**Kick-off: 20 gallon parts washer**

Garages and small workshops need a free-standing parts washer with an electric pump and a lid. One person stands at it, aims a stream of water-based detergent and brushes grease and grit off the work. We supply several sellers, 20,000 units a year.

**Capacity.** The vessel holds at least 76 L to the brim. It works on 38 L, with the work draining clear of the liquid, and keeps spraying until only 25 L is left.

**Stream.** At least 3 L/min, staying where it is pointed. Users will tug its end sideways with 20 N. Grit must not block it.

**Loads.** 20 kg of work, and 20 kg stored underneath. A waste can up to 270 mm tall must stand below the drain. Small parts down to 6 mm must stay together while they are rinsed.

**Size.** At most 900 mm wide and 600 mm deep, with the rim 750 to 1,000 mm above the floor. Empty mass is at most 30 kg. With its stand taken off by hand tools it is at most 350 mm tall, for shipping and storage.

**Lid.** Opening and closing each take one hand and less than 40 N. It stays up by itself. In a fire it must fall shut unattended before the air at the lid reaches 90 °C, yet it must stay up in a 50 °C shop.

**Power.** 120 V, 60 Hz, from a grounded NEMA 5-15 outlet, at most 1 A. Hands will be wet: exposed metal near the wiring is earthed, and "off" leaves nothing in the liquid live.

**Making it.** We are a sheet-metal press shop with welding and powder coating. Leak-tight welding is hand work, so keep it short. Very long blanks do not fit our blanking press and take laser time.

## Design

## What the loads add up to

The normal load is 38 kg of liquid, 20 kg of work and 20 kg below. Someone will also fill the vessel to the brim, so the stand is sized for that. On an uneven floor two legs may carry everything.

The other loads come from hands: a tug on the spout, a pull on the lid, a lean on the rim.

## One vessel or two

A sink over a separate tank keeps the work away from the dirt. But a 38 L tank, say 400 x 350 x 270 mm, takes the place of the waste can and adds a second vessel to seal. I use one tub as sink and reservoir, with a perforated shelf above the liquid.

The tub is about 713 x 463 mm inside near its floor, so 38 L stands about 117 mm deep. The shelf lies 139 mm above the floor, which leaves about 20 mm for the work to drain. Grit falls through and settles.

## A tub without corner seams

A folded tub needs four corner seams of 264 mm, over a metre of leak-tight welding on every unit. I draw the tub from 1.2 mm DC01 steel, leaving one leak-tight weld by hand, round the drain boss. Drawing asks for 1.5 degrees of draft, large corner radii, and holes pierced afterwards. The blank is too long for the blanking press, so the laser cuts it.

Shallow panels stiffen the walls. They are sunk inward, and the end ones deepen by 2.9 mm over 118 mm. That is just under the wall's own 3.1 mm of taper, so the tub still leaves its punch.

Making tub, legs and lower shelf 1.5 mm thick would add a quarter to some 16 kg of steel and take the washer past the 30 kg limit.

## A stand that comes off

A welded stand would leave the washer 885 mm tall in its carton. Four angle legs bolt to brackets under the tub instead, with four M6 screws each. Two more screws per leg hold the lower shelf, which ties the legs together.

The legs are 1.2 mm sheet, 76 mm on each side, with shallow ribs. A brimful, loaded washer weighs about 155 kg, or 760 N a leg on two legs. Over the roughly 120 mm² left beside the top screw slots that is 6 MPa. The legs splay 2 degrees, which moves each foot 21 mm outward.

The work shelf is 2 mm steel spanning 420 mm between ledges on the front and rear walls. With 200 N spread over it, bending through a row of holes gives about 38 MPa (10,500 N mm over 276 mm³). One small, heavy piece in mid-shelf at least doubles that, to 76 MPa. In 1.5 mm steel it would be 136 MPa, close to yield.

## Moving the liquid

A pump outside the tub needs a hole below the 25 L level, only 77 mm above the floor, and a joint there that never leaks. A submerged pump needs only its lead through the wall. The wall holes sit about 70 mm above the working level. They are closed by a sealed gland and closed-end weld nuts, because the tub may be overfilled.

The pump inlet is centred about 47 mm above the floor: above the settled grit, and still covered at 25 L. Liquid first passes 8 mm holes and a foam pad, which slides out upward for rinsing. From the pump's outlet on, the narrowest passage is the 5.5 mm nozzle.

The pump gives 1.8 m of head at no flow and 20 L/min at no head. With 0.2 m of lift, the jet and friction in the 7 mm pipe leave about 5 L/min. With the pipe straight up and the tub low, lift is about 0.49 m and flow a little over 4 L/min.

A stay-put metal hose keeps its aim by friction. A 20 N tug at 480 mm puts 9.6 N m into its foot, so the foot is clamped to a 3 mm steel seat: 9,600 N mm over 81 mm³ is 119 MPa.

## A lid that stays up, except in a fire

A gas strut would go on pushing the lid up in a fire. A folding stay that locks past straight is held by the lid's own weight, so nothing lets it go. I need a stay that the weight always tries to fold, and something heat-sensitive that prevents it.

A 68 mm link and a 208 mm arm form a knee that stops 8 degrees short of straight, with the lid at 75 degrees. The knee then lies 7 mm off the line between its end pins. A tension spring draws it onto its stop, and the spring hangs on a 74 °C fusible link. When the solder parts, the weight folds the knee and the lid drops.

The lid weighs about 4.2 kg, so lifting its front edge takes about half its weight, 21 N. To close it, the user must beat the spring: 70 N at 25 mm from the knee. That needs about 250 N along the stay, of which the weight supplies 45 N. The rest is about 24 N at the lid's edge.

The shut lid stretches the spring furthest, to 126 N. The fusible link is rated for a steady 200 N.

## Keeping the wiring dry

The switch box sits outside the right wall, with its lower edge above the working level. A two-pole rocker cuts line and neutral, under a splash cap. Earth runs unswitched to studs on box and tub and on to the pump. The studs are welded on, so they make no holes. Powder coat insulates, so the joints from tub to spout are masked bare.

The box has no gasket. A bead of silicone seals it against the wall and round its switch and cord.

## How the pieces are made

- **Shells:** lid, lower shelf, basket, housing, covers and switch box are drawn, then trimmed or pierced.
- **Bent pieces:** brackets, ledges, stay and hinge leaves come from stamping dies, each in one gauge.
- **Turned pieces:** the drain boss is weldable steel, the nozzle free-cutting brass, chrome plated.
- **Finish:** welded assemblies, legs, shelves, basket, pump housing, filter cover and elbow seat are powder coated with threads, earth studs and the joints from tub to spout masked. The stay's sliding pieces are zinc plated.
- **Bought:** pump, metal hose, elbow, rocker, cord, gland, fusible link, pins, seals and fasteners.

## Order of assembly

1. Weld brackets, boss, ledges, studs, closed nuts and hinge leaf to the tub. Weld stiffener, clevis and the other leaf to the lid. Leak test and coat.
2. Fit drain plug and gland, bolt on legs and lower shelf, and lay in work shelf and basket.
3. Build pump, hose, elbow and spout into their housing and nut it to the wall. Draw the lead through the gland, then fit cover and filter.
4. Fit cord and earths to the switch box and screw it on. Plug the tails onto the switch outside its cut-out, then snap it in. Test earth and insulation, then run silicone round box, switch and cord.
5. Fit the stay to the lid, slide in the hinge wire, and pin the link to the wall with the lid open.

## Check against the brief

- **Brim volume, 76 L:** met, about 87 L.
- **Work clear of 38 L:** met, by about 20 mm, or some 15 mm where 20 kg in mid-shelf makes it sag.
- **Spraying down to 25 L:** the inlet's top edge is about 22 mm under. Whether it draws air is to be tested.
- **3 L/min:** a little over 4 L/min calculated at the worst lift; to be tested.
- **Aim and 20 N tug:** to be tested. The seat sees 119 MPa averaged over its width and more near the stud, which sits off its middle; the housing's 1 mm wall and the hose's grip are less certain.
- **Grit:** filtered, but the housing cover has no gasket, and some liquid passes the pad through its 0.4 mm gap and the 0.7 mm gap round the elbow's barb. To be tested.
- **20 kg of work:** to be tested. One small, heavy piece in mid-shelf brings the stress to at least 76 MPa.
- **20 kg below:** to be tested. The shelf's long edges see about 100 MPa, but its flat sheet may dip under a can.
- **Waste can, 270 mm:** met, 308 mm under the plug.
- **Small parts, 6 mm:** met, the basket's slots are 5 mm wide.
- **Width and depth:** met, 797 x 533 mm against 900 x 600 mm; loose loops of cord reach slightly further.
- **Rim height:** met, 878 mm, between 750 and 1,000 mm.
- **Mass:** to be weighed. Sheet areas and bought parts give about 28.4 kg, which leaves 1.6 kg for powder coat and sheet above its nominal thickness.
- **Height without stand:** met, about 305 mm of the 350 mm allowed.
- **Lid forces:** 21 N up and 24 N down calculated, under the 40 N limit; to be tested with pin friction.
- **Fire:** missed if the spout is left standing above the rim, because the lid lands on it. The hose must give way to a rigid pipe with a ball-jointed nozzle, clear of the shut lid and its stay at every angle; whether the jet then still reaches all the work is to be tested. With the spout bent down, 74 °C lies between both limits, but the solder warms later than the air, and such links are usually classed for rooms up to 38 °C. The maker must give its lag and its safe load at 50 °C, or another link must be chosen; the drop, and the solder's hold at 50 °C, are to be tested.
- **Power:** met for current (25 W at 120 V is 0.21 A, or about 0.5 A with a small motor's poor power factor, against 1 A), and for switching both poles. Missed for earthing the lid: powder coat insulates its hinge, so it needs an earth strap. Where the strap is fastened, and how it follows the lid through 75 degrees without being pinched, has to be worked out. The pump housing's cover is insulated by its coat too: its two screws need bare seats and star washers. So is the filter cover that slides in it, which must be moulded in plastic instead. The earth path to the spout is to be tested, because its bare joints may rust, and so is splash at the switch box.
- **20,000 a year:** leak-tight hand welding is down to 82 mm a tub. The laser time for the tub's blank has to be worked out; the press rate, and whether DC01 takes the tub's deep corners, are to be tested. If it doesn't, the tub needs a deep-drawing grade such as DC04.

Some weak spots remain. The pump's bushes need liquid, and nothing stops it running dry. That stays open: it needs a float switch, unless the buyer, who has still to be asked, settles for a warning label. Until its hose is replaced, the spout must be bent down, and clear of the stay, before the lid shuts. The lid has no latch or gasket. The floor is flat, so the last sludge must be wiped out. A new pump needs its lead drawn through the gland, and the switch box sealed afresh.

To the buyer: the model that follows doesn't yet include the new spout, the lid's earth strap, the earthed housing cover and the plastic filter cover that I ask for above. All four hold up its release.

design.py (build123d, millimetres) builds the pieces and their assembly, and ends with product, the parts list, where each made piece names the folder of its shop programs. Its other words: bodies: what moves as one, the first standing still; joins: how the copies of a body hold; joints: a tree, each at 0 in the pose drawn; after: joints that move first; holds_by: the pair that keeps a setting, or hand, or load; stops: copies that meet at the end of a range; loops: pins that close a linkage; springs: their two ends; cables: drawn only; order: each copy with the way it comes from, and how far; show: about six seconds of the product at work; comes_out: pulls right out; slack: loose by nature, but captive; along: threaded on before the wire is fixed; carries: the load of its use; yearly: how many are made in a year; spec: the ratings, loads, sizes and flows of such a product; turn: leaves its place by turning; harnesses: wires and cables with their ends, holds and runs, cut to length; fills: oil, gas, sand, potting or vacuum in a vessel, not drawn. Part 1 of 2:

FILE: design.py
"""20 gallon parts washer: a drawn tub on bolted legs, with a propped lid and a pump module."""
from math import acos, asin, atan2, copysign, degrees, hypot, radians, sqrt, tan

from build123d import *


THIN, SHEET, STOUT, PLATE = 0.8, 1, 1.2, 2  # steel gauges
TUB_T, LID_T, SHELF_T, TRAY_T = STOUT, SHEET, STOUT, PLATE
M4_HOLE, M6_HOLE, WASHER_T, M4_NUT_H, COAT_ROOM = 4.5, 6.6, 0.5, 3.2, 0.2
UP, DOWN = ((Align.CENTER, Align.CENTER, z) for z in (Align.MIN, Align.MAX))

# Stand
LEG_H, LEG_W, LEG_R, FOOT, FOOT_RELIEF, SPLAY = 614, 76, 3, 14, 3, 2
STAND_X, STAND_Y = 334, 208  # a leg's outer corner at the tub
LEAN = tan(radians(SPLAY))
RIB_AT, RIB_Z, RIB_L, RIB_W, RIB_H, RIB_TAPER = (18, 58), 300, 548, 11, 1.2, 65
TOP_SCREW_DROP, TOP_SLOT, SHELF_SLOT, SHELF_SLOT_AT = 22, 12, 16, 39
BRACKET_W, BRACKET_H, BRACKET_FLANGE, BRACKET_RELIEF = 72, 35, 28, 6
SHELF_Z, SHELF_H, SHELF_R, SHELF_SCREW_AT, SHELF_SCREW_DROP = 282, 22, 6, 42, 11
BEAD_IN, BEAD_W, BEAD_H, BEAD_R = 25, 11, 1.5, 14

# Tub: its corners, and the lid's, are struck from the corners of CORE
CORE, TUB_H, TUB_R, DRAFT, RIM_R, LIP = (600, 350), 264, 56, 1.5, 87, 13
TAPER, RIM_Z = tan(radians(DRAFT)), LEG_H + TUB_H
END_PANEL = (305, 118, 22, 668, 2.9)  # length, height, corner, level of its foot, depth at its top
SIDE_PANEL = (580, 112, 35, 652, 1.5)  # the panels are sunk, not raised, so that the tub leaves its punch
DRAIN, DRAIN_HOLE = (215, -90), 18.2
BOSS_D, BOSS_H, SPIGOT_D, DRAIN_THREAD, DRAIN_PITCH = 26, 15, 18, 14, 2  # for an M14 x 2 plug
SEAL_CORD, SEAL_D, SEAL_H = 1.5, 17.8, 1.2  # the plug's head seats outside this recess
LEDGE_X, LEDGE_Z, LEDGE_L, LEDGE_W = -90, 754, 420, 22
END_LEDGE_L, END_LEDGE_W, END_LEDGE_LIP = 250, 8.5, 12
TRAY_L, TRAY_W, TRAY_H, TRAY_R, TRAY_X = 480, 460, 20, 50, -112
TRAY_HOLE, TRAY_PITCH, TRAY_HOLES = 6, 40, (11, 10)
BASKET_CORE, BASKET_R, BASKET_H, BASKET_FOOT, BASKET_AT = (80, 160), 25, 85, 2.5, (-252, 80)
BASKET_SLOT, BASKET_PITCH, BASKET_SLOTS = (44, 5), 25, 5

# Lid and hinge
LID_R, LID_H, LID_STEP, LID_BORDER = 90, 22, 2.5, 17
LID_TOP = RIM_Z + LID_T + LID_STEP
SKIRT_CUT_Y, SKIRT_END = 165, 5  # the skirt runs out toward the hinge, so that its ends swing clear of the rim
HINGE_L, LEAF_W = 600, 16
KNUCKLES, KNUCKLE_PLAY, KNUCKLE_BORE, WIRE_D, CURL = 10, 0.8, 3.3, 3, 295
KNUCKLE_R = KNUCKLE_BORE / 2 + SHEET
LEAF_ROOT = KNUCKLE_R + 1
HINGE = Vector(0, CORE[1] / 2 + RIM_R + KNUCKLE_R, RIM_Z + LID_T + KNUCKLE_R)
STIFFENER_L, STIFFENER_W, STIFFENER_H, STIFFENER_FLANGE = 660, 56, 10, 14

# Knee stay. It stops short of straight, where a spring that hangs on the fusible link holds it.
# A pull on the lid folds it; when the link parts, the lid's own weight does.
STAY_X, PIN_D, PIN_HOLE, SIDE_PLAY, KNEE_PLAY, EYE = 190, 5, 5.4, 1, 0.6, 7.5
STAY_PIN, KNEE_PIN, PIN_END, PIN_WASHER = 32, 28, 2.9, 1  # ISO 2341
LINK_L, LINK_W, LINK_BACK, LINK_WEB, LINK_STOP = 68, 18.5, 15, 62, 12
HORN = (19, 21)  # the spring's pin in the link, measured from the knee
ARM_L, ARM_W, ARM_BACK, ARM_WEB = 208, LINK_W + KNEE_PLAY + 2 * STOUT, 10.5, 23  # its web ends this far from the knee
FUSE_L, FUSE_W, FUSE_T = 36, 14, 0.6  # for a steady 200 N
SPRING_WIRE, SPRING_D, SPRING_COILS, SPRING_FREE, SPRING_TENSION = 2, 15, 52.25, 131, 30  # 70 N with the lid propped, 126 N shut
CHEEK_Z, CHEEK_REACH, CHEEK_UP, CHEEK_DOWN, CHEEK_FOOT, CHEEK_W = 855, 32, 14, 74, 50, LINK_W + SIDE_PLAY + 2 * PLATE
CLEVIS_REACH, CLEVIS_L, CLEVIS_W = 28, 40, ARM_W + SIDE_PLAY + 2 * PLATE

# Pump module, about the middle of the switch box: x to the front, y up the right wall, z into the tub
MODULE_Y, MODULE_Z = 102, 821
BOX_L, BOX_W, BOX_H, BOX_R, BOX_FLANGE = 80, 54, 42, 8, (110, 62)
BOX_SCREWS = [(48, -11), (-48, -11)]
WALL_NUT_L, STUD_D, STUD_L, COLLAR_D, COLLAR_H = 11, 4, 12, 10, 1.2  # closed weld nuts and weld studs
SWITCH_CUT, BEZEL, ROCKER, SWITCH_OUT, ROCK = (22, 30), (30, 37), (17, 26), 20, 20  # for a 22 x 30 panel cut-out
SWITCH_CAP, SWITCH_CAP_T, BEZEL_H = (23, 30, 7.5), 0.5, 2.5
SWITCH_DEPTH, TAB, TAB_PITCH = 18, (6.3, 0.8, 9), (11, 14)  # 6.3 mm quick-connect tabs
CORD_D, CORD_UP = 7.5, 10
CORD_HOLE, RELIEF_OUT, RELIEF_IN = (15.9, 14), 5, 6  # double-D hole of a snap-in strain relief
LEAD_D, LEAD_AT, GLAND_D, GLAND_HOLE, GLAND_L, GLAND_THREAD, GLAND_SEAL, GLAND_GRIP = 6, (-24, -13), 12, 12.3, 22, 8, 1.2, 18  # M12 x 1.5
EARTH_AT, BOX_EARTH_AT, CLINCH_HOLE, STANDOFF_D = (4, -19), (-27, -16), 5.4, 7.1
HOUSING_STUDS, STUD_HOLE, GLAND_ROOM = [(48, 26), (-48, 26), (0, -25)], 5, 24
HOUSING_W, HOUSING_L, HOUSING_H, HOUSING_R, HOUSING_DROP = 150, 240, 80, 20, 74
HOUSING_PAD, HOUSING_PAD_UP, HOUSING_PAD_H = (124, 76), 2, 3  # stands it clear of the wall panel
COVER_H, COVER_PLAY, COVER_Z, COVER_SCREW_Z, COVER_HOLE = 18, 0.4, HOUSING_H + 3, 72, 5
FILTER_CORE, FILTER_R, FILTER_H, FILTER_FLANGE, FILTER_DROP = (76, 66), 8, 9, 9, 54
SIEVE_HOLE, SIEVE, PAD_T = 8, (12, 12, 7, 6), 10
RAIL_L, RAIL_FOOT, RAIL_LIP, RAIL_GAP, RAIL_RAMP, RAIL_PLAY = 64, 11, 5, 1.8, 3, 0.5
PUMP, PUMP_X, PUMP_BACK, PUMP_AXIS = (60, 76, 36), -22, 6, 32
PUMP_SCREWS, EAR_UP, EAR_W, EAR_T = 72, 32, 12, 5
VOLUTE_D, VOLUTE_H, INLET_D, OUTLET_UP, BARB_REACH = 52, 18, 16, 12, 47
HOSE_BORE, HOSE_D, HOSE_L, HOSE_X, BARB_D, BORE = 12, 17, 64, 6, 12.6, 9
ELBOW, ELBOW_UP, ELBOW_OUT, ELBOW_BARB, ELBOW_HOLE, G14, G14_L = 20, 22, 26, 51, 14, 13.16, 16  # G1/4 port
SEAT_T, SEAT_W, SEAT_H, SEAT_SHIFT, SEAT_SCREWS, SEAT_SCREWS_UP = 3, 54, 64, 14, (36, 38), 36
PIPE_SEAL, PIPE_SEAL_H = (8, 2), 1.6  # the pipe's stud squeezes it on the port's floor
PIPE_D, PIPE_BORE, PIPE_JOINT, PIPE_RISE, PIPE_REACH, PIPE_TIP, PIPE_DIP, PIPE_TURN = 13, 7, 85, 155, 270, 50, 40, 30
NOZZLE_D, NOZZLE_L, NOZZLE_CONE, NOZZLE_TIP, JET = 14, 34, 16, 8, 5.5
NOZZLE_THREAD, NOZZLE_PITCH, NOZZLE_GRIP, NOZZLE_TAP, NOZZLE_DEPTH = 10, 1, 12, 14, 17  # M10 x 1
HANK_AT, HANK_TURN, PLUG_AT, PLUG_L = (396, 180, 650), 29, (-15, -4, -77), 52
STRANDS = [Rot(Z=turn) * Pos(X=6.3) for turn in (198, 342, 54, 126, 270)]  # the hanked cord in its tie, counted from the plug


def strip(points, t):
    """Section of bent sheet. One face follows the points (u, v, inside radius); the metal lies on its left."""
    at = [Vector(p[:2]) for p in points]
    left = [Vector(0, 0, 1).cross(b - a).normalized() for a, b in zip(at, at[1:])]
    far = [p + (m + n) * t / (1 + m.dot(n)) for p, m, n in zip(at, left[:1] + left, left + left[-1:])]
    with BuildSketch() as section:
        Polygon(*at, *far[::-1], align=None)
        for n in range(1, len(at) - 1):
            inner, outer = (far, at) if left[n - 1].cross(left[n]).Z > 0 else (at, far)
            fillet(section.vertices().sort_by_distance(inner[n])[0], points[n][2])
            fillet(section.vertices().sort_by_distance(outer[n])[0], points[n][2] + t)
    return section.sketch


def drawn(core, section):
    """A pressing, mouth up: the section runs along the sides of the core rectangle and turns about its corners."""
    x, y = core[0] / 2, core[1] / 2
    end, side = (Plane((x, y, 0), (i, j, 0), (j, -i, 0)) * section.face() for i, j in ((1, 0), (0, 1)))
    with BuildPart() as shell:
        extrude(end, y, dir=(0, -1, 0))
        extrude(shell.faces().sort_by(Axis.X)[0], x)
        revolve(end, Axis((x, y, 0), (0, 0, 1)), 90)
        extrude(side, x, dir=(-1, 0, 0))
        mirror(about=Plane.XZ)
        mirror(about=Plane.YZ)
    return shell.part


def profile(points, t, length):
    """A length of bent sheet along x."""
    with BuildPart() as bar:
        with BuildSketch(Plane.YZ):
            add(strip(points, t))
        extrude(amount=length / 2, both=True)
    return bar.part


def ring(bore, d, h):
    with BuildPart() as part:
        Cylinder(d / 2, h, align=UP)
        Hole(bore / 2)
    return part.part


def double_d(d, flats):
    with BuildSketch() as hole:
        Circle(d / 2)
        Rectangle(2 * d, flats, mode=Mode.INTERSECT)
    return hole.sketch


# ---- Tub and what lies in it
def wall(side, along, level):
    """A place on the outside of a tub wall: 0 front, 1 right, 2 rear, 3 left."""
    z = level - LEG_H
    return Rot(Z=90 * side) * Pos(along, -CORE[1 - side % 2] / 2 - TUB_R - z * TAPER, z) * Rot(X=90 + DRAFT)


def tub_panels(inset):
    """Wedges that run out toward the tub's floor."""
    panels = []
    for side, (length, height, corner, level, depth) in enumerate([SIDE_PANEL, END_PANEL] * 2):
        with BuildPart() as panel:
            with BuildSketch():
                RectangleRounded(length, 2 * height, corner)
            extrude(amount=depth + 0.5, taper=60)
            split(bisect_by=Plane((0, 0, 0), z_dir=(0, -depth, height)), keep=Keep.BOTTOM)
        panels.append(wall(side, 0, level) * Rot(Y=180) * Pos(Z=inset) * panel.part)
    return panels


TUB_LINE = [(0, 0), (TUB_R, 0, 21), (TUB_R + (TUB_H - TUB_T) * TAPER, TUB_H - TUB_T, 6),
            (RIM_R - TUB_T, TUB_H - TUB_T, 2), (RIM_R - TUB_T, TUB_H - LIP)]
ON_WALL = wall(1, MODULE_Y, MODULE_Z) * Rot(Y=180)
TUB_HOLES = [(Pos(DRAIN), DRAIN_HOLE), (ON_WALL * Pos(LEAD_AT), GLAND_HOLE), *[(ON_WALL * Pos(at), M4_HOLE) for at in BOX_SCREWS]]


def make_tub():
    with BuildPart() as tub:
        add([drawn(CORE, strip(TUB_LINE, TUB_T)), *tub_panels(TUB_T)])
        add(tub_panels(0), mode=Mode.SUBTRACT)
        for at, d in TUB_HOLES:
            with Locations(at):
                Hole(d / 2, 2 * TUB_T)
    return tub.part


def make_drain_boss():
    with BuildPart() as boss:
        Cylinder(BOSS_D / 2, BOSS_H, align=DOWN)
        chamfer(boss.edges().sort_by(Axis.Z)[-1], 0.5)
        Cylinder(SPIGOT_D / 2, BOSS_H + TUB_T, align=DOWN)
        CounterBoreHole(DRAIN_THREAD / 2, SEAL_D / 2, SEAL_H)
    return boss.part


PANEL_SLOPE, END_PANEL_SLOPE = (panel[4] / panel[1] for panel in (SIDE_PANEL, END_PANEL))


def make_ledge():
    return profile([(LEDGE_W, 0), (0, 0, STOUT), (LEDGE_W * (TAPER - PANEL_SLOPE), -LEDGE_W)], STOUT, LEDGE_L)


def make_end_ledge():
    """The work shelf's turned-down left end stands on it, behind the lip."""
    foot = LEDGE_W * (TAPER - END_PANEL_SLOPE)
    return profile([(END_LEDGE_W, END_LEDGE_LIP), (END_LEDGE_W, 0, STOUT), (0, 0, STOUT), (foot, -LEDGE_W)], STOUT, END_LEDGE_L)


def make_work_shelf():
    end = TRAY_L / 2 - TRAY_T
    with BuildPart() as shelf:
        add(profile([(-end, -TRAY_H), (-end, 0, TRAY_T), (end, 0, TRAY_T), (end, -TRAY_H)], TRAY_T, TRAY_W - 2 * TRAY_R), rotation=(0, 0, 90))
        with BuildSketch():
            RectangleRounded(TRAY_L - 6 * TRAY_T, TRAY_W, TRAY_R)
        extrude(amount=TRAY_T)
        with GridLocations(TRAY_PITCH, TRAY_PITCH, *TRAY_HOLES):
            Hole(TRAY_HOLE / 2)
    return shelf.part


BASKET_LINE = [(0, 0), (BASKET_R - 2, 0, 6), (BASKET_R, BASKET_H, 3), (BASKET_R + 7, BASKET_H)]


def basket_feet(inset):
    with BuildPart() as feet:
        with Locations((0, 0, inset)), GridLocations(*BASKET_CORE, 2, 2):
            Cone(5, 10, BASKET_FOOT, align=DOWN)
    return feet.solids()


def make_basket():
    with BuildPart() as basket:
        add([drawn(BASKET_CORE, strip(BASKET_LINE, THIN)), *basket_feet(0)])
        add(basket_feet(THIN), mode=Mode.SUBTRACT)
        with BuildSketch(), GridLocations(0, BASKET_PITCH, 1, BASKET_SLOTS):
            SlotOverall(*BASKET_SLOT)
        extrude(amount=THIN, mode=Mode.SUBTRACT)
        with BuildSketch(Plane.YZ), Locations((0, BASKET_H / 2)), GridLocations(BASKET_PITCH, 0, BASKET_SLOTS, 1):
            SlotOverall(*BASKET_SLOT, rotation=90)
        extrude(amount=BASKET_CORE[0], both=True, mode=Mode.SUBTRACT)
    return basket.part


# ---- Stand
def spot(side, along, z):
    """A place on one of the two outer faces of a leaning angle, measured from its corner."""
    return Pos(z * LEAN, z * LEAN, z) * Rot(Z=-90 * side) * Pos(X=-along if side else along) * Rot(X=90 - SPLAY)


TOP_SCREWS = [spot(side, along, LEG_H - TOP_SCREW_DROP) for side in (0, 1) for along in RIB_AT]
LEG_SLOTS = [(at, TOP_SLOT) for at in TOP_SCREWS] + [(spot(side, SHELF_SLOT_AT, SHELF_Z - SHELF_SCREW_DROP), SHELF_SLOT) for side in (0, 1)]
RIBS = [spot(side, along, RIB_Z) * Rot(Z=90 + (SPLAY if side else -SPLAY)) for side in (0, 1) for along in RIB_AT]
LEGS = [Rot(Z=90 * k) * Pos(-x - LEG_H * LEAN, -y - LEG_H * LEAN) for k, (x, y) in enumerate([(STAND_X, STAND_Y), (STAND_Y, STAND_X)] * 2)]
SHELF_SCREWS = [leg * spot(side, SHELF_SCREW_AT, SHELF_Z - SHELF_SCREW_DROP) for leg in LEGS for side in (0, 1)]


def leaning_angle(width, height, t, flange, relief):
    """An angle that leans with the stand, up or down from its two mitred flanges at z = 0."""
    up, across, gap = copysign(1, height), Plane((0, 0, 0), z_dir=(LEAN, LEAN, 1)), LEG_R + 2 * t
    first, last = (tuple(across.to_local_coords(Vector(p)))[:2] for p in ((0, width), (width, 0)))
    end = width + up * relief * LEAN
    with BuildPart() as flap:
        add(profile([(height * LEAN, height), (0, 0, t), (flange, 0)][::int(up)], t, 2 * end))
        with BuildSketch():
            Polygon((gap, -1), (end, -1), (end, flange), (flange + t, flange), (gap, gap - t), align=None)
        extrude(amount=up * relief, mode=Mode.INTERSECT)
    with BuildPart() as angle:
        with BuildSketch(across):
            add(strip([first, (0, 0, LEG_R), last], t))
        extrude(amount=2 * abs(height), both=True)
        with Locations((0, 0, (height + up * relief) / 2)):
            Box(4 * width, 4 * width, abs(height) - relief, mode=Mode.INTERSECT)
        add([flap.part, flap.part.mirror(Plane((0, 0, 0), z_dir=(1, -1, 0)))])
    return angle.part


def slotted_leg(extra=0):
    with BuildPart() as leg:
        add(leaning_angle(LEG_W, LEG_H - COAT_ROOM, STOUT, FOOT, FOOT_RELIEF))
        for at, length in LEG_SLOTS:
            with BuildSketch(at):
                SlotOverall(length + extra, M6_HOLE)
        extrude(amount=2 * STOUT, both=True, mode=Mode.SUBTRACT)
    return leg.part


def make_leg():
    with BuildPart() as leg:
        add(slotted_leg())
        for inset, mode in ((0, Mode.ADD), (STOUT, Mode.SUBTRACT)):
            with BuildSketch(*[at * Pos(Z=-inset) for at in RIBS]):
                SlotOverall(RIB_L, RIB_W)
            extrude(amount=RIB_H, taper=RIB_TAPER, mode=mode)
    return leg.part


def make_leg_bracket():
    with BuildPart() as bracket:
        add(leaning_angle(BRACKET_W, -BRACKET_H, PLATE, BRACKET_FLANGE, BRACKET_RELIEF))
        with Locations([spot(side, along - STOUT, -TOP_SCREW_DROP) for side in (0, 1) for along in RIB_AT]):
            Hole(M6_HOLE / 2, 2 * PLATE)
    return bracket.part


SHELF = Pos(Z=SHELF_Z) * Rot(X=180)
SHELF_CORE = [2 * (half + (LEG_H - SHELF_Z) * LEAN - STOUT - SHELF_R) for half in (STAND_X, STAND_Y)]
SHELF_LINE = [(0, 0), (SHELF_R, 0, 2 * SHELF_T), (SHELF_R + SHELF_H * LEAN, SHELF_H)]
SHELF_HOLES = [SHELF.inverse() * at * Pos(Z=-STOUT) for at in SHELF_SCREWS]


def shelf_bead(inset):
    with BuildPart() as bead:
        with BuildSketch(Plane.XY.offset(inset)):
            for grow, mode in ((BEAD_W / 2, Mode.ADD), (-BEAD_W / 2, Mode.SUBTRACT)):
                RectangleRounded(*(c + 2 * (SHELF_R - BEAD_IN + grow) for c in SHELF_CORE), BEAD_R + grow, mode=mode)
        extrude(amount=-BEAD_H)
        draft(bead.faces().filter_by(Plane.XY, reverse=True), Plane.YX.offset(-inset), 60)
    return bead.part


def make_lower_shelf():
    with BuildPart() as shelf:
        add([drawn(SHELF_CORE, strip(SHELF_LINE, SHELF_T)), shelf_bead(0)])
        add(shelf_bead(SHELF_T), mode=Mode.SUBTRACT)
        with Locations(SHELF_HOLES):
            Hole(M6_HOLE / 2, 2 * SHELF_T)
    return shelf.part


# ---- Lid, hinge and stay
LID_LINE = [(0, 0), (LID_R - LID_BORDER - 4, 0, 2), (LID_R - LID_BORDER, LID_STEP, 2), (LID_R, LID_STEP, 2), (LID_R, LID_H)]


def make_lid():
    """Mouth up, with the hinge side toward -y."""
    edge = HINGE.Y - LEAF_ROOT
    with BuildPart() as lid:
        add(drawn(CORE, strip(LID_LINE, LID_T)))
        with BuildSketch(Plane.YZ):
            Polygon((-SKIRT_CUT_Y, LID_H), (-CORE[1], LID_H + 1), (-CORE[1], 0), (-edge, 0), (-edge, SKIRT_END), align=None)
        extrude(amount=CORE[0], both=True, mode=Mode.SUBTRACT)
    return lid.part


def make_lid_stiffener():
    w, foot, z = STIFFENER_W / 2, STIFFENER_W / 2 + STIFFENER_FLANGE, STIFFENER_H - SHEET
    return profile([(-foot, z), (-w, z, SHEET), (-w, 0, SHEET), (w, 0, SHEET), (w, z, SHEET), (foot, z)], SHEET, STIFFENER_L)


def make_hinge_leaf():
    """The wire lies along x; turned end for end, the same leaf meshes with its mate."""
    pitch = HINGE_L / KNUCKLES
    with BuildPart() as leaf:
        with BuildSketch(Plane.XZ) as fingers:
            with Locations((pitch / 4, SHEET / 2 - KNUCKLE_R)), GridLocations(pitch, 0, KNUCKLES, 1):
                Rectangle(pitch / 2 - KNUCKLE_PLAY, SHEET)
        revolve(axis=Axis.X, revolution_arc=CURL)
        extrude(fingers.sketch, LEAF_ROOT)
        with Locations((0, -(LEAF_W + LEAF_ROOT) / 2, -KNUCKLE_R)):
            Box(HINGE_L - KNUCKLE_PLAY, LEAF_W - LEAF_ROOT, SHEET, align=UP)
    return leaf.part


def make_hinge_wire():
    with BuildPart() as wire:
        Cylinder(WIRE_D / 2, HINGE_L, rotation=(0, 90, 0))
    return wire.part


def channel(width, t, back, cheek, *holes):
    """A U along y with its back at z = -back; both cheeks have the given outline, and pin holes there and at the origin."""
    w, top = width / 2, cheek.bounding_box().max.Y + 1
    with BuildPart() as part:
        add(profile([(-w, top), (-w, -back, t), (w, -back, t), (w, top)], t, 3 * ARM_L), rotation=(0, 0, 90))
        with BuildSketch(Plane.YZ):
            add(cheek)
            with Locations((0, 0), *holes):
                Circle(PIN_HOLE / 2, mode=Mode.SUBTRACT)
        extrude(amount=width, both=True, mode=Mode.INTERSECT)
    return part.part


def make_stay_arm():
    """From the knee to the lid. The end of its web is the knee's stop."""
    with BuildSketch() as cheek:
        Polygon((-EYE, EYE), (-EYE, -EYE), (ARM_WEB, -EYE), (ARM_WEB, -ARM_BACK), (ARM_L + EYE, -ARM_BACK), (ARM_L + EYE, EYE), align=None)
        fillet(cheek.vertices().filter_by(lambda v: v.X < 0 or v.Y > 0), EYE - 1)
    return channel(ARM_W, STOUT, ARM_BACK, cheek.sketch, (ARM_L, 0))


def make_stay_link():
    """From the wall to the knee, and on to the horn as a fork through which the spring swings."""
    y, z = LINK_L + HORN[0], HORN[1]
    with BuildSketch() as cheek:
        Polygon((-EYE, EYE), (-EYE, -LINK_BACK), (LINK_WEB, -LINK_BACK), (LINK_WEB, -LINK_STOP), (y + EYE, -LINK_STOP),
                (y + EYE, z + EYE), (y, z + EYE), align=None)
        fillet(cheek.vertices().filter_by(lambda v: v.Y > 0), EYE - 1)
    return channel(LINK_W, STOUT, LINK_BACK, cheek.sketch, (LINK_L, 0), (y, z))


def gusset(before, after, reach):
    with BuildSketch() as cheek:
        Polygon((-before, -reach), (after, -reach), (after, 4 * PLATE - reach), (EYE, EYE), (-EYE, EYE), (-before, 4 * PLATE - reach), align=None)
        fillet(cheek.vertices().group_by(Axis.Y)[-1], EYE)
    return cheek.sketch


def make_lid_clevis():
    return channel(CLEVIS_W, PLATE, CLEVIS_REACH, gusset(CLEVIS_L / 2, CLEVIS_L / 2, CLEVIS_REACH))


def make_stay_bracket():
    """The right cheek, with x down the wall. Its wide foot spreads the stay's moment over the thin sheet."""
    with BuildPart() as bracket:
        with Locations(((CHEEK_DOWN - CHEEK_UP) / 2, 0)):
            add(profile([(0, 2 * EYE), (0, -CHEEK_REACH, PLATE), (CHEEK_FOOT, -CHEEK_REACH)], PLATE, CHEEK_UP + CHEEK_DOWN))
        fillet(bracket.edges().filter_by(Axis.Z).group_by(Axis.Y)[-1], EYE)
        with BuildSketch(Plane.XZ):
            add(gusset(CHEEK_UP, CHEEK_DOWN, CHEEK_REACH))
            Circle(PIN_HOLE / 2, mode=Mode.SUBTRACT)
        extrude(amount=CHEEK_FOOT, both=True, mode=Mode.INTERSECT)
    return bracket.part


def make_left_stay_bracket():
    return make_stay_bracket().mirror(Plane.YZ)


def make_stay_spring():
    """A tension spring with crossed hooks; its coils are drawn as a tube."""
    r = (SPRING_D - SPRING_WIRE) / 2
    with BuildPart() as spring:
        with Locations((0, 0, 1.5 * r)):
            add(ring(SPRING_D - 2 * SPRING_WIRE, SPRING_D, SPRING_L - 3 * r))
        with Locations(Pos(Z=r) * Rot(X=90), Pos(Z=SPRING_L - r) * Rot(Y=90)):
            Torus(r, SPRING_WIRE / 2)
        Box(2 * SPRING_D, 2 * SPRING_D, SPRING_L, align=UP, mode=Mode.INTERSECT)
    return spring.part


# ---- Pump module
BOX_CORE = (BOX_L - 2 * BOX_R, BOX_W - 2 * BOX_R)
BOX_LINE = [(0, 0), (BOX_R, 0, 3), (BOX_R, BOX_H - SHEET, 2), (BOX_R + 22, BOX_H - SHEET)]
SWITCH_HOLE = [size + COAT_ROOM for size in SWITCH_CUT]
SWITCH_ON_BOX = Pos(BOX_L / 2, 0, BOX_H - SWITCH_OUT) * Rot(Y=90)
CORD_ON_BOX = Pos(-BOX_L / 2, CORD_UP, BOX_H - SWITCH_OUT) * Rot(Y=-90)


def make_switch_box():
    with BuildPart() as box:
        add(drawn(BOX_CORE, strip(BOX_LINE, SHEET)))
        with BuildSketch():
            RectangleRounded(*BOX_FLANGE, 4)
        extrude(amount=BOX_H, mode=Mode.INTERSECT)
        with Locations(BOX_SCREWS):
            Hole(M4_HOLE / 2)
        with BuildSketch(CORD_ON_BOX):
            add(double_d(*CORD_HOLE))
        extrude(amount=2 * SHEET, both=True, mode=Mode.SUBTRACT)
        with Locations(SWITCH_ON_BOX):
            Box(*SWITCH_HOLE, 4 * SHEET, mode=Mode.SUBTRACT)
    return box.part


HOUSING_CORE = (HOUSING_W - 2 * HOUSING_R, HOUSING_L - 2 * HOUSING_R)
HOUSING_LINE = [(0, 0), (HOUSING_R, 0, 4), (HOUSING_R, HOUSING_H)]
PUMP_AT = Pos(PUMP_X, SHEET - HOUSING_L / 2 + PUMP_AXIS, PUMP_BACK + PUMP[2])
PUMP_EARS = [Pos(i * PUMP_SCREWS / 2, EAR_UP, -PUMP[2]) for i in (-1, 1)]  # screwed from the open front
OUTLET = PUMP_AT * Pos(-PUMP_X, OUTLET_UP, VOLUTE_H / 2) * Rot(Y=90)
SEAT_AT = OUTLET * Pos(0, ELBOW_UP, HOUSING_W / 2)
SEAT_HOLES = [Pos(SEAT_SHIFT, SEAT_SCREWS_UP) * at for at in GridLocations(*SEAT_SCREWS, 2, 2)]
PORT_DEPTH = G14_L - SEAT_T + PIPE_SEAL_H
COVER_SCREWS = [Pos(HOUSING_W / 2, 0, COVER_SCREW_Z) * Rot(Y=90), Pos(0, HOUSING_L / 2, COVER_SCREW_Z) * Rot(X=-90)]  # front and top, in a driver's reach
ON_PAD = Pos(0, HOUSING_DROP, -HOUSING_PAD_H)
HOUSING_HOLES = [*[(ON_PAD * Pos(at), STUD_HOLE) for at in HOUSING_STUDS], *[(ON_PAD * Pos(at), COLLAR_D) for at in BOX_SCREWS],
                 (ON_PAD * Pos(LEAD_AT), GLAND_ROOM), *[(PUMP_AT * at * Pos(Z=-PUMP_BACK), STANDOFF_D) for at in PUMP_EARS],
                 *[(SEAT_AT * at, M4_HOLE) for at in SEAT_HOLES],
                 *[(at, CLINCH_HOLE) for at in COVER_SCREWS], (OUTLET * Pos(Z=HOUSING_W / 2), ELBOW_HOLE)]


def housing_pad(inset):
    with BuildPart() as pad:
        with BuildSketch(Pos(0, HOUSING_DROP + HOUSING_PAD_UP, inset)):
            RectangleRounded(*HOUSING_PAD, 14)
        extrude(amount=-HOUSING_PAD_H, taper=50)
    return pad.part


def make_pump_housing():
    with BuildPart() as housing:
        add([drawn(HOUSING_CORE, strip(HOUSING_LINE, SHEET)), housing_pad(0)])
        add(housing_pad(SHEET), mode=Mode.SUBTRACT)
        for at, d in HOUSING_HOLES:
            with Locations(at):
                Hole(d / 2, 2 * SHEET)
    return housing.part


COVER_AT = Pos(Z=COVER_Z) * Rot(Y=180)
COVER_LINE = [(0, 0), (HOUSING_R + COVER_PLAY + SHEET, 0, 2), (HOUSING_R + COVER_PLAY + SHEET, COVER_H)]
FILTER_LINE = [(0, 0), (FILTER_R, 0, 2), (FILTER_R, FILTER_H - SHEET, 2), (FILTER_R + FILTER_FLANGE, FILTER_H - SHEET)]


def make_housing_cover():
    with BuildPart() as cover:
        add(drawn(HOUSING_CORE, strip(COVER_LINE, SHEET)))
        with Locations((0, -FILTER_DROP)), GridLocations(*SIEVE):
            Hole(SIEVE_HOLE / 2)
        with Locations([COVER_AT * at for at in COVER_SCREWS]):
            Hole(COVER_HOLE / 2, 2 * SHEET)
    return cover.part


def make_filter_cover():
    with BuildPart() as cover:
        add(drawn(FILTER_CORE, strip(FILTER_LINE, SHEET)))
        with GridLocations(*SIEVE):
            Hole(SIEVE_HOLE / 2)
    return cover.part


FILTER_TOP = FILTER_H + RAIL_GAP - SHEET  # the pad, drawn at its free size, presses its cover against the rails' lips
PAD_R = FILTER_R - SHEET + 0.7  # and is a push fit in it
PAD = [c + 2 * PAD_R for c in FILTER_CORE]


def make_filter_pad():
    with BuildPart() as pad:
        with BuildSketch():
            RectangleRounded(*PAD, PAD_R)
        extrude(amount=PAD_T)
    return pad.part


def make_filter_rail():
    """The filter cover's edge meets it at y = 0."""
    return profile([(-RAIL_LIP, RAIL_GAP), (0, RAIL_GAP, SHEET), (RAIL_RAMP, 0, SHEET), (RAIL_RAMP + RAIL_FOOT, 0)], SHEET, RAIL_L)


def make_elbow_seat():
    with BuildPart() as seat:
        with Locations((SEAT_SHIFT, 0)):
            add(profile([(0, ELBOW_OUT + ELBOW_HOLE), (0, 0, SEAT_T), (SEAT_H, 0)], SEAT_T, SEAT_W))
        fillet(seat.edges().filter_by(Axis.Y).group_by(Axis.Z)[-1] + seat.edges().filter_by(Axis.Z).group_by(Axis.Y)[-1], 5)
        with Locations(SEAT_HOLES):
            Hole(M4_HOLE / 2)
        with Locations(Pos(Z=ELBOW_OUT) * Rot(X=90)):
            Hole(ELBOW_HOLE / 2)
    return seat.part


def make_outlet_hose():
    return ring(HOSE_BORE, HOSE_D, HOSE_L)


def make_nozzle():
    bore, core = NOZZLE_THREAD / 2, (NOZZLE_THREAD - NOZZLE_PITCH) / 2
    with BuildPart() as nozzle:
        with BuildSketch(Plane.XZ):
            Polygon((bore, 0), (NOZZLE_D / 2, 0), (NOZZLE_D / 2, NOZZLE_CONE - NOZZLE_L), (NOZZLE_TIP / 2, -NOZZLE_L), (JET / 2, -NOZZLE_L),
                    (JET / 2, -NOZZLE_DEPTH - (core - JET / 2) / tan(radians(59))), (core, -NOZZLE_DEPTH), (core, -NOZZLE_TAP), (bore, -NOZZLE_TAP), align=None)
        revolve(axis=Axis.Z)
    return nozzle.part


# ---- Bought parts; barbs, hose coils, washers' teeth, clamps' ears and the tie's twist are drawn plain
def make_pump():
    """Potted motor below z = 0, volute above it, outlet barb toward +x."""
    outlet = Pos(0, OUTLET_UP, VOLUTE_H / 2) * Rot(Y=90)
    with BuildPart() as pump:
        with Locations((0, PUMP[1] / 2 - PUMP_AXIS)):
            Box(*PUMP, align=DOWN)
        fillet(pump.edges().filter_by(Axis.Z), 5)
        Cylinder(VOLUTE_D / 2, VOLUTE_H, align=UP)
        Cylinder(INLET_D / 2 + 2, VOLUTE_H + 5, align=UP)
        with Locations(outlet):
            Cylinder(BARB_D / 2, BARB_REACH, align=UP)
            Cylinder(BORE / 2, BARB_REACH, align=UP, mode=Mode.SUBTRACT)
        with Locations((0, 0, VOLUTE_H / 2)):
            Cylinder(VOLUTE_D / 2 - 3, VOLUTE_H - 4, mode=Mode.SUBTRACT)
        Hole(INLET_D / 2, 26)
        with BuildSketch(Pos(0, EAR_UP, -PUMP[2])):
            SlotCenterToCenter(PUMP_SCREWS, EAR_W)
        extrude(amount=EAR_T)
        with Locations(PUMP_EARS):
            Hole(M4_HOLE / 2)
    return pump.part


def make_impeller():
    with BuildPart() as impeller:
        Cylinder(INLET_D / 2 - 0.2, 25.8, align=DOWN)
        Cylinder(3, VOLUTE_H - 4, align=UP)
        with Locations((0, 0, VOLUTE_H / 2)), PolarLocations(0, 3):
            Box(VOLUTE_D - 14, 1.5, VOLUTE_H - 5)
    return impeller.part


def make_elbow():
    """Barb toward -z, G1/4 port toward +y."""
    with BuildPart() as elbow:
        with Locations(Pos(Y=ELBOW_UP) * Rot(X=-90)) as port:
            Cylinder(ELBOW / 2, ELBOW_UP + ELBOW / 2, align=DOWN)
        fillet(elbow.edges().sort_by(Axis.Y)[0], 3)
        Cylinder(BARB_D / 2, ELBOW_BARB, align=DOWN)
        Cylinder(BORE / 2, ELBOW_BARB, align=DOWN, mode=Mode.SUBTRACT)
        with port:
            CounterBoreHole(PIPE_SEAL[0] / 2, G14 / 2, PORT_DEPTH, ELBOW_UP + 6)
    return elbow.part


PIPE_END = Pos(PIPE_REACH, 0, PIPE_RISE) * Rot(Y=90 + PIPE_DIP) * Pos(Z=PIPE_TIP)


def make_pipe_foot():
    """The stay-put hose's lower end: a G1/4 bulkhead stud, a 19 mm hexagon and the first coils."""
    with BuildPart() as foot:
        add([make_nut(PIPE_BORE, 19, 8), Pos(Z=-G14_L) * ring(PIPE_BORE, G14, G14_L)])
        Cylinder(PIPE_D / 2, PIPE_JOINT - 10, align=UP)
        Cylinder(5, PIPE_JOINT, align=UP)
        with Locations((0, 0, PIPE_JOINT)):
            Sphere(8)
        Hole(PIPE_BORE / 2)
    return foot.part


def make_flexible_pipe():
    """Bent down under the lid; M10 x 1 at its tip."""
    with BuildPart() as pipe:
        with Locations((0, 0, PIPE_JOINT)) as joint:
            Sphere(9.5)
            Hole(PIPE_BORE / 2 + 1)
        split(bisect_by=Plane.XY.offset(PIPE_JOINT))
        with BuildLine():
            FilletPolyline((0, 0, PIPE_JOINT), (0, 0, PIPE_RISE), (PIPE_REACH, 0, PIPE_RISE), PIPE_END.position, radius=60)
        with BuildSketch(Plane.XY.offset(PIPE_JOINT)):
            Circle(PIPE_D / 2)
            Circle(PIPE_BORE / 2, mode=Mode.SUBTRACT)
        sweep()
        with joint:
            Sphere(8.03, mode=Mode.SUBTRACT)
        add(PIPE_END * ring(PIPE_BORE, NOZZLE_THREAD, NOZZLE_GRIP))
    return pipe.part


def make_switch():
    with BuildPart() as switch:
        with BuildSketch():
            RectangleRounded(*BEZEL, 2)
        extrude(amount=BEZEL_H, taper=20)
        Box(SWITCH_CUT[0] - 0.2, SWITCH_CUT[1] - 0.2, SWITCH_DEPTH, align=DOWN)
        with BuildSketch(Plane.XY.offset(-SHEET)):
            Rectangle(10, SWITCH_CUT[1] + 1.2)
        extrude(amount=-5, taper=10)
        Box(ROCKER[0] + 0.6, ROCKER[1] + 0.6, ROCKER[1] + 0.6, mode=Mode.SUBTRACT)
        Cylinder(1.6, ROCKER[0] + 3.4, rotation=(0, 90, 0), mode=Mode.SUBTRACT)
        with Locations((0, 0, -SWITCH_DEPTH)), GridLocations(*TAB_PITCH, 2, 2):
            Box(*TAB, align=DOWN)
    return switch.part


def make_rocker():
    r = ROCKER[1] / 2
    with BuildPart() as rocker:
        with BuildSketch(Plane.YZ):
            Polygon((-r, -5), (r, -5), (r, 3.5 + r * tan(radians(ROCK))), (0, 3.5), (-r, 3.5), align=None)
            Circle(r, mode=Mode.INTERSECT)
        extrude(amount=ROCKER[0] / 2, both=True)
        Cylinder(1.5, ROCKER[0] + 3, rotation=(0, 90, 0))
    return rocker.part


def make_switch_cap():
    """The switch's soft, clear splash cover."""
    with BuildPart() as cap:
        Box(*SWITCH_CAP, align=UP)
        fillet(cap.edges().filter_by(lambda e: e.center().Z > 1), 2)
        offset(amount=-SWITCH_CAP_T, openings=cap.faces().sort_by(Axis.Z)[0])
    return cap.part


def make_lead_gland():
    """Tightened on the lead. Its sealing washer lies on z = 0, and its thread points to -z."""
    with BuildPart() as gland:
        add([ring(GLAND_D, 17, GLAND_SEAL), Pos(Z=GLAND_SEAL) * make_nut(GLAND_D, 15, 3.5)])
        with Locations((0, 0, GLAND_L)):
            Cylinder(7.5, 15, align=DOWN)
            fillet(gland.edges().sort_by(Axis.Z)[-1], 1.4)
            Cylinder(GLAND_D / 2, GLAND_L + GLAND_THREAD, align=DOWN)
        add(Pos(Z=GLAND_L - 15) * make_nut(GLAND_D, 16, 9))
        Hole(LEAD_D / 2 + 0.5)
        add(Pos(Z=GLAND_GRIP - 3) * ring(0.9 * LEAD_D, GLAND_D, 6))
    return gland.part


def make_strain_relief(hole, flats, cable):
    """Shut on its cable, which it squeezes by a tenth."""
    r, grip = hole / 2, 0.9 * cable / 2
    with BuildPart() as relief:
        with BuildSketch(Plane.XZ):
            Polygon((grip, RELIEF_OUT), (grip, -RELIEF_IN), (r - 0.8, -RELIEF_IN), (r + 0.4, -SHEET), (r - 0.05, -SHEET),
                    (r - 0.05, 0), (r + 1.5, 0), (r + 0.5, RELIEF_OUT), align=None)
        revolve(axis=Axis.Z)
        with GridLocations(0, flats + r - 0.1, 1, 2):
            Box(hole, r, RELIEF_IN, align=DOWN, mode=Mode.SUBTRACT)
    return relief.part


def make_plug():
    """NEMA 5-15P: blades 6.35 x 1.5, 12.7 apart; earth pin 4.75, 11.9 from them. It hangs from the origin."""
    with BuildPart() as plug:
        with BuildSketch(Plane.XZ):
            Polygon((8, -17), (-8, -17), (-9, -25), (-18, -30), (-18, -PLUG_L), (8, -PLUG_L), align=None)
        extrude(amount=11, both=True)
        fillet(plug.edges().filter_by(lambda e: e.center().Z > -PLUG_L), 3.5)
        Cylinder(4.5, 17, align=DOWN)
        with Locations([(0, 0, -z) for z in (5, 9, 13, 17)]):
            Cylinder(7, 2)
    return plug.part


def make_plug_blade():
    with BuildPart() as blade:
        Box(6.35, 1.5, 17, align=DOWN)
        with Locations(Pos(Z=-12) * Rot(X=90)):
            Hole(1.6)
    return blade.part


def make_plug_earth_pin():
    with BuildPart() as pin:
        Cylinder(4.75 / 2, 21, align=DOWN)
        fillet(pin.edges().sort_by(Axis.Z)[0], 2)
    return pin.part


def make_cord_tie():
    with BuildPart() as tie:
        with Locations(STRANDS):
            Cylinder(CORD_D / 2 + 1, 2)
            Hole(CORD_D / 2)
        Hole(CORD_D / 2 + 1)
    return tie.part


def make_screw(d, length, head, height):
    """Pan head with a cross recess."""
    with BuildPart() as screw:
        Cylinder(head / 2, height, align=UP)
        fillet(screw.edges().sort_by(Axis.Z)[-1], 0.6 * height)
        Cylinder(d / 2, length, align=DOWN)
        with BuildSketch(Plane.XZ, Plane.YZ):
            Polygon((0, 0.25 * height), (0.55 * d, height), (-0.55 * d, height), align=None)
        extrude(amount=d / 10, both=True, mode=Mode.SUBTRACT)
    return screw.part


def make_nut(d, flats, height):
    with BuildPart() as nut:
        with BuildSketch():
            RegularPolygon(flats / 2, 6, major_radius=False)
        extrude(amount=height)
        Hole(d / 2)
    return nut.part


def make_clinch_nut():
    with BuildPart() as nut:
        add([ring(4, 7.9, 2), Pos(Z=-0.9) * ring(4, CLINCH_HOLE, 0.9)])
    return nut.part


def make_stud():
    with BuildPart() as stud:
        Cylinder(COLLAR_D / 2, COLLAR_H, align=UP)
        Cylinder(STUD_D / 2, STUD_L, align=UP)
    return stud.part


def make_wall_nut():
    with BuildPart() as nut:
        Cylinder(COLLAR_D / 2, COLLAR_H, align=UP)
        Cylinder(3.5, WALL_NUT_L, align=UP)
        Hole(2, WALL_NUT_L - 1.5)
    return nut.part


def make_pin(length):
    with BuildPart() as pin:
        Cylinder(4, 2, align=UP)
        Cylinder(PIN_D / 2, length, align=DOWN)
        with Locations(Pos(Z=PIN_END - length) * Rot(X=90)):
            Hole(0.6)
    return pin.part


def make_split_pin():
    """Along y, with its eye on one side of the clevis pin and its legs spread on the other."""
    with BuildPart() as pin:
        Cylinder(0.5, PIN_D + 1.6, rotation=(90, 0, 0))
        with Locations((0, PIN_D / 2 + 1.5)):
            Torus(1, 0.35)
        with Locations((0, -PIN_D / 2 - 0.6)):
            Box(7, 0.5, 1.1)
    return pin.part


def make_fusible_link():
    """Two strips, lapped and soldered."""
    with BuildPart() as link:
        for k in (0, 1):
            with BuildSketch(Pos(0, FUSE_L * (1 + 2 * k) / 4, k * FUSE_T)):
                SlotCenterToCenter(FUSE_L / 2, FUSE_W, rotation=90)
        extrude(amount=FUSE_T)
        with Locations((0, 0), (0, FUSE_L)):
            Hole(PIN_HOLE / 2)
    return link.part


def make_drain_plug():
    with BuildPart() as plug:
        add(make_nut(DRAIN_THREAD, 21, 8.8))
        with Locations((0, 0, 8.8)):
            Cylinder(DRAIN_THREAD / 2, 8.8 + 16, align=DOWN)
    return plug.part


def make_o_ring(bore, cord):
    with BuildPart() as seal:
        Torus((bore + cord) / 2, cord / 2)
    return seal.part


# ---- Places in the product
TUB, FLIP = Pos(Z=LEG_H), Rot(X=180)
TUB_SCREWS = [leg * at for leg in LEGS for at in TOP_SCREWS]
BOLTS = TUB_SCREWS + SHELF_SCREWS
BOLT_BACKS = [at * FLIP * Pos(Z=STOUT + (SHELF_T if at in SHELF_SCREWS else PLATE)) for at in BOLTS]
BOSS = Pos(*DRAIN, LEG_H - BOSS_H) * FLIP
LEDGE = TUB * Pos(wall(0, 0, LEDGE_Z).position) * Pos(Y=TUB_T + (LEDGE_Z - SIDE_PANEL[3]) * PANEL_SLOPE)
END_LEDGE = TUB * Pos(wall(3, 0, LEDGE_Z - TRAY_H).position) * Pos(X=TUB_T + (LEDGE_Z - TRAY_H - END_PANEL[3]) * END_PANEL_SLOPE) * Rot(Z=-90)
MODULE = TUB * ON_WALL
BOX, BACK, HOUSING = MODULE * Pos(Z=-BOX_H), MODULE * Pos(Z=TUB_T), MODULE * Pos(0, -HOUSING_DROP, TUB_T + COLLAR_H + HOUSING_PAD_H)
SWITCH, CORD_RELIEF, GLAND = BOX * SWITCH_ON_BOX, BOX * CORD_ON_BOX, BACK * Pos(LEAD_AT)
# Both earth studs stand in the dry box, one welded to the tub and one to the box; each ring lug has its own star washer and nut
EARTH_STUDS, LUG_T = [MODULE * Pos(EARTH_AT) * Rot(Y=180), BOX * Pos(*BOX_EARTH_AT, SHEET)], 0.8
LUG_SEATS = [at * Pos(Z=COLLAR_H + n * (WASHER_T + LUG_T + M4_NUT_H)) for at in EARTH_STUDS for n in (0, 1)]
SEAT_BOLTS = [HOUSING * SEAT_AT * at * Pos(Z=SEAT_T) for at in SEAT_HOLES]
BOX_BOLTS = [MODULE * Pos(*at, -SHEET) * FLIP for at in BOX_SCREWS]
M4_BACKS = [*LUG_SEATS, *[at * FLIP * Pos(Z=SEAT_T + SHEET) for at in SEAT_BOLTS], *[BACK * Pos(*at, COLLAR_H + SHEET) for at in HOUSING_STUDS]]
M4_NUTS = [at * Pos(Z=WASHER_T + LUG_T * (at in LUG_SEATS)) for at in M4_BACKS]
FILTER = HOUSING * Pos(0, -FILTER_DROP, COVER_Z)
RAILS = [FILTER * Rot(Z=90 * k) * Pos(Y=FILTER_CORE[1 - k % 2] / 2 + FILTER_R + FILTER_FLANGE + k % 2 * RAIL_PLAY) for k in (1, 2, 3)]
PIPE = HOUSING * SEAT_AT * Pos(0, SEAT_T, ELBOW_OUT) * Rot(X=-90) * Rot(Z=180 + PIPE_TURN)
HANK = Pos(HANK_AT) * Rot(Z=HANK_TURN)
BLADES = HANK * Pos(PLUG_AT) * Pos(-2, 0, -PLUG_L)

# The stay's triangle with the lid shut; along each bar y points away from the wall, and z out of its open side
CHEEK = TUB * wall(2, -STAY_X, CHEEK_Z) * Rot(Y=180) * Pos(Z=TUB_T + CHEEK_REACH)
CHEEKS = [CHEEK * Rot(Z=turn) * Pos(Y=CHEEK_W / 2 - PLATE) for turn in (-90, 90)]
LID_PIN = Vector(STAY_X, 0, LID_TOP - LID_T - STIFFENER_H - CLEVIS_REACH)
SPAN = LID_PIN - CHEEK.position


def corner(a, b, opposite):
    return degrees(acos((a * a + b * b - opposite ** 2) / (2 * a * b)))


FOLD = 180 - corner(LINK_L, ARM_L, SPAN.length)
LINK = Pos(CHEEK.position) * Rot(X=degrees(atan2(SPAN.Z, SPAN.Y)) + corner(SPAN.length, LINK_L, ARM_L))
ARM = LINK * Pos(Y=LINK_L) * Rot(X=-FOLD)
STOP_SEAT = ARM_BACK - 2 * STOUT + sqrt(STOUT ** 2 - (STOUT - KNEE_PLAY / 2) ** 2)  # the fork lands in the arm's bends
PROPPED = FOLD - degrees(asin(LINK_STOP / hypot(STOP_SEAT, ARM_WEB)) - atan2(STOP_SEAT, ARM_WEB))
HORN_PIN = LINK * Pos(Y=LINK_L) * Pos(0, *HORN)
PULL = LID_PIN - HORN_PIN.position
ON_PULL = Plane(HORN_PIN.position, (1, 0, 0), PULL).location
SPRING, SPRING_L = ON_PULL * Pos(Z=-(PIN_D + SPRING_WIRE) / 2) * Rot(Z=90), PULL.length - FUSE_L + SPRING_WIRE - (PIN_HOLE - PIN_D) / 2
PINS = [(at * Pos(X=-width / 2) * Rot(Y=-90), width, length) for at, width, length in (
    (LINK, CHEEK_W, STAY_PIN), (ARM * Pos(Y=ARM_L), CLEVIS_W, STAY_PIN), (ARM, ARM_W, KNEE_PIN), (HORN_PIN, LINK_W, KNEE_PIN))]

if __name__ == "__main__":
    leg, bracket, ledge, leaf, rail = make_leg(), make_leg_bracket(), make_ledge(), make_hinge_leaf(), make_filter_rail()
    m6_screw, m6_washer, m6_nut = make_screw(6, 12, 12, 4.6), ring(6.4, 12, WASHER_T), make_nut(6, 10, 5.2)
    m4_screw, m4_washer, m4_nut = make_screw(4, 10, 8, 3.1), ring(4.3, 8, WASHER_T), make_nut(4, 7, M4_NUT_H)
    cover_screw, clinch_nut, standoff = make_screw(4, 6, 8, 3.1), make_clinch_nut(), ring(4, STANDOFF_D, PUMP_BACK)
    stud, wall_nut = make_stud(), make_wall_nut()

    stay_pin, knee_pin, pin_washer, split_pin = make_pin(STAY_PIN), make_pin(KNEE_PIN), ring(5.3, 10, PIN_WASHER), make_split_pin()
    clamp, blade = ring(HOSE_D - 0.8, HOSE_D + 1, 8), make_plug_blade()
    assembly = Compound(children=[
        TUB * make_tub(),  # Tub-1
        *[at * Pos(STOUT + LEG_H * LEAN, STOUT + LEG_H * LEAN, LEG_H) * bracket for at in LEGS],  # Leg bracket
        *[at * leg for at in LEGS],  # Leg
        SHELF * make_lower_shelf(),  # Lower shelf-1
        *[at * m6_screw for at in BOLTS],  # Stand screw
        *[at * m6_washer for at in BOLT_BACKS],  # Stand washer
        *[at * Pos(Z=WASHER_T) * m6_nut for at in BOLT_BACKS],  # Stand nut
        BOSS * make_drain_boss(),  # Drain boss-1
        BOSS * Pos(Z=-SEAL_H / 2) * make_o_ring(DRAIN_THREAD, SEAL_CORD),  # Drain seal-1
        BOSS * make_drain_plug(),  # Drain plug-1
        *[Pos(X=LEDGE_X) * Rot(Z=turn) * LEDGE * ledge for turn in (0, 180)],  # Ledge
        END_LEDGE * make_end_ledge(),  # End ledge-1
        Pos(TRAY_X, 0, LEDGE_Z) * make_work_shelf(),  # Work shelf-1
        Pos(*BASKET_AT, LEDGE_Z + TRAY_T + BASKET_FOOT) * make_basket(),  # Basket-1
        Pos(Z=LID_TOP) * FLIP * make_lid(),  # Lid-1
        Pos(Z=LID_TOP - LID_T - STIFFENER_H) * make_lid_stiffener(),  # Lid stiffener-1
        Pos(LID_PIN) * FLIP * make_lid_clevis(),  # Lid clevis-1
        Pos(HINGE) * Rot(90, 180, 0) * leaf,  # Hinge leaf-1
        Pos(HINGE) * leaf,  # Hinge leaf-2
        Pos(HINGE) * make_hinge_wire(),  # Hinge wire-1
        CHEEKS[0] * make_stay_bracket(),  # Stay bracket-1
        CHEEKS[1] * make_left_stay_bracket(),  # Left stay bracket-1
        LINK * make_stay_link(),  # Stay link-1
        ARM * make_stay_arm(),  # Stay arm-1
        SPRING * make_stay_spring(),  # Stay spring-1
        ON_PULL * Pos(-FUSE_T, 0, PULL.length - FUSE_L) * Rot(90, 90, 0) * make_fusible_link(),  # Fusible link-1
        *[at * stay_pin for at, _, _ in PINS[:2]],  # Stay pin
        *[at * knee_pin for at, _, _ in PINS[2:]],  # Knee pin
        *[at * Pos(Z=-width - SIDE_PLAY / 2 - PIN_WASHER) * pin_washer for at, width, _ in PINS],  # Pin washer
        *[at * Pos(Z=PIN_END - length) * split_pin for at, _, length in PINS],  # Split pin
        HOUSING * make_pump_housing(),  # Pump housing-1
        *[BACK * Pos(at) * stud for at in HOUSING_STUDS],  # Housing stud
        *[HOUSING * at * FLIP * Pos(Z=SHEET) * clinch_nut for at in COVER_SCREWS],  # Clinch nut
        *[HOUSING * PUMP_AT * at * Pos(Z=-PUMP_BACK) * standoff for at in PUMP_EARS],  # Pump standoff
        HOUSING * PUMP_AT * make_pump(),  # Pump-1
        HOUSING * PUMP_AT * make_impeller(),  # Impeller-1
        *[HOUSING * PUMP_AT * at * Pos(Z=EAR_T) * m4_screw for at in PUMP_EARS],  # Pump screw
        HOUSING * OUTLET * Pos(Z=HOSE_X) * make_outlet_hose(),  # Outlet hose-1
        *[HOUSING * OUTLET * Pos(Z=HOSE_X + z) * clamp for z in (4, HOSE_L - 12)],  # Hose clamp
        HOUSING * OUTLET * Pos(Z=HOUSING_W / 2 + ELBOW_OUT) * make_elbow(),  # Elbow-1
        HOUSING * SEAT_AT * make_elbow_seat(),  # Elbow seat-1
        PIPE * Pos(Z=-G14_L - PIPE_SEAL_H / 2) * make_o_ring(*PIPE_SEAL),  # Pipe seal-1
        PIPE * make_pipe_foot(),  # Pipe foot-1
        PIPE * make_flexible_pipe(),  # Flexible pipe-1
        PIPE * PIPE_END * FLIP * make_nozzle(),  # Nozzle-1
        HOUSING * COVER_AT * make_housing_cover(),  # Housing cover-1
        *[HOUSING * at * Pos(Z=COVER_PLAY + SHEET) * cover_screw for at in COVER_SCREWS],  # Cover screw
        *[at * rail for at in RAILS],  # Filter rail
        FILTER * Pos(Z=(FILTER_TOP - SHEET - PAD_T) / 2) * make_filter_pad(),  # Filter pad-1
        FILTER * Pos(Z=FILTER_TOP) * FLIP * make_filter_cover(),  # Filter cover-1
        BOX * make_switch_box(),  # Switch box-1
        *[at * Pos(Z=WASHER_T) * m4_screw for at in BOX_BOLTS],  # Box screw
        *[at * m4_screw for at in SEAT_BOLTS],  # Seat screw
        *[BACK * Pos(at) * wall_nut for at in BOX_SCREWS],  # Wall nut
        *[at * stud for at in EARTH_STUDS],  # Earth stud
        *[at * m4_washer for at in M4_BACKS + BOX_BOLTS],  # Star washer
        *[at * m4_nut for at in M4_NUTS],  # Small nut
        SWITCH * make_switch(),  # Switch-1
        SWITCH * make_rocker(),  # Rocker-1
        SWITCH * Pos(Z=BEZEL_H) * make_switch_cap(),  # Switch cap-1
        CORD_RELIEF * make_strain_relief(*CORD_HOLE, CORD_D),  # Cord strain relief-1
        GLAND * make_lead_gland(),  # Lead gland-1
        GLAND * FLIP * Pos(Z=TUB_T) * make_nut(GLAND_D, 17, 5),  # Gland nut-1
        HANK * Pos(PLUG_AT) * make_plug(),  # Plug-1
        *[BLADES * Pos(Y=y * 12.7 / 2) * blade for y in (-1, 1)],  # Plug blade
        BLADES * Pos(X=-11.9) * make_plug_earth_pin(),  # Plug earth pin-1
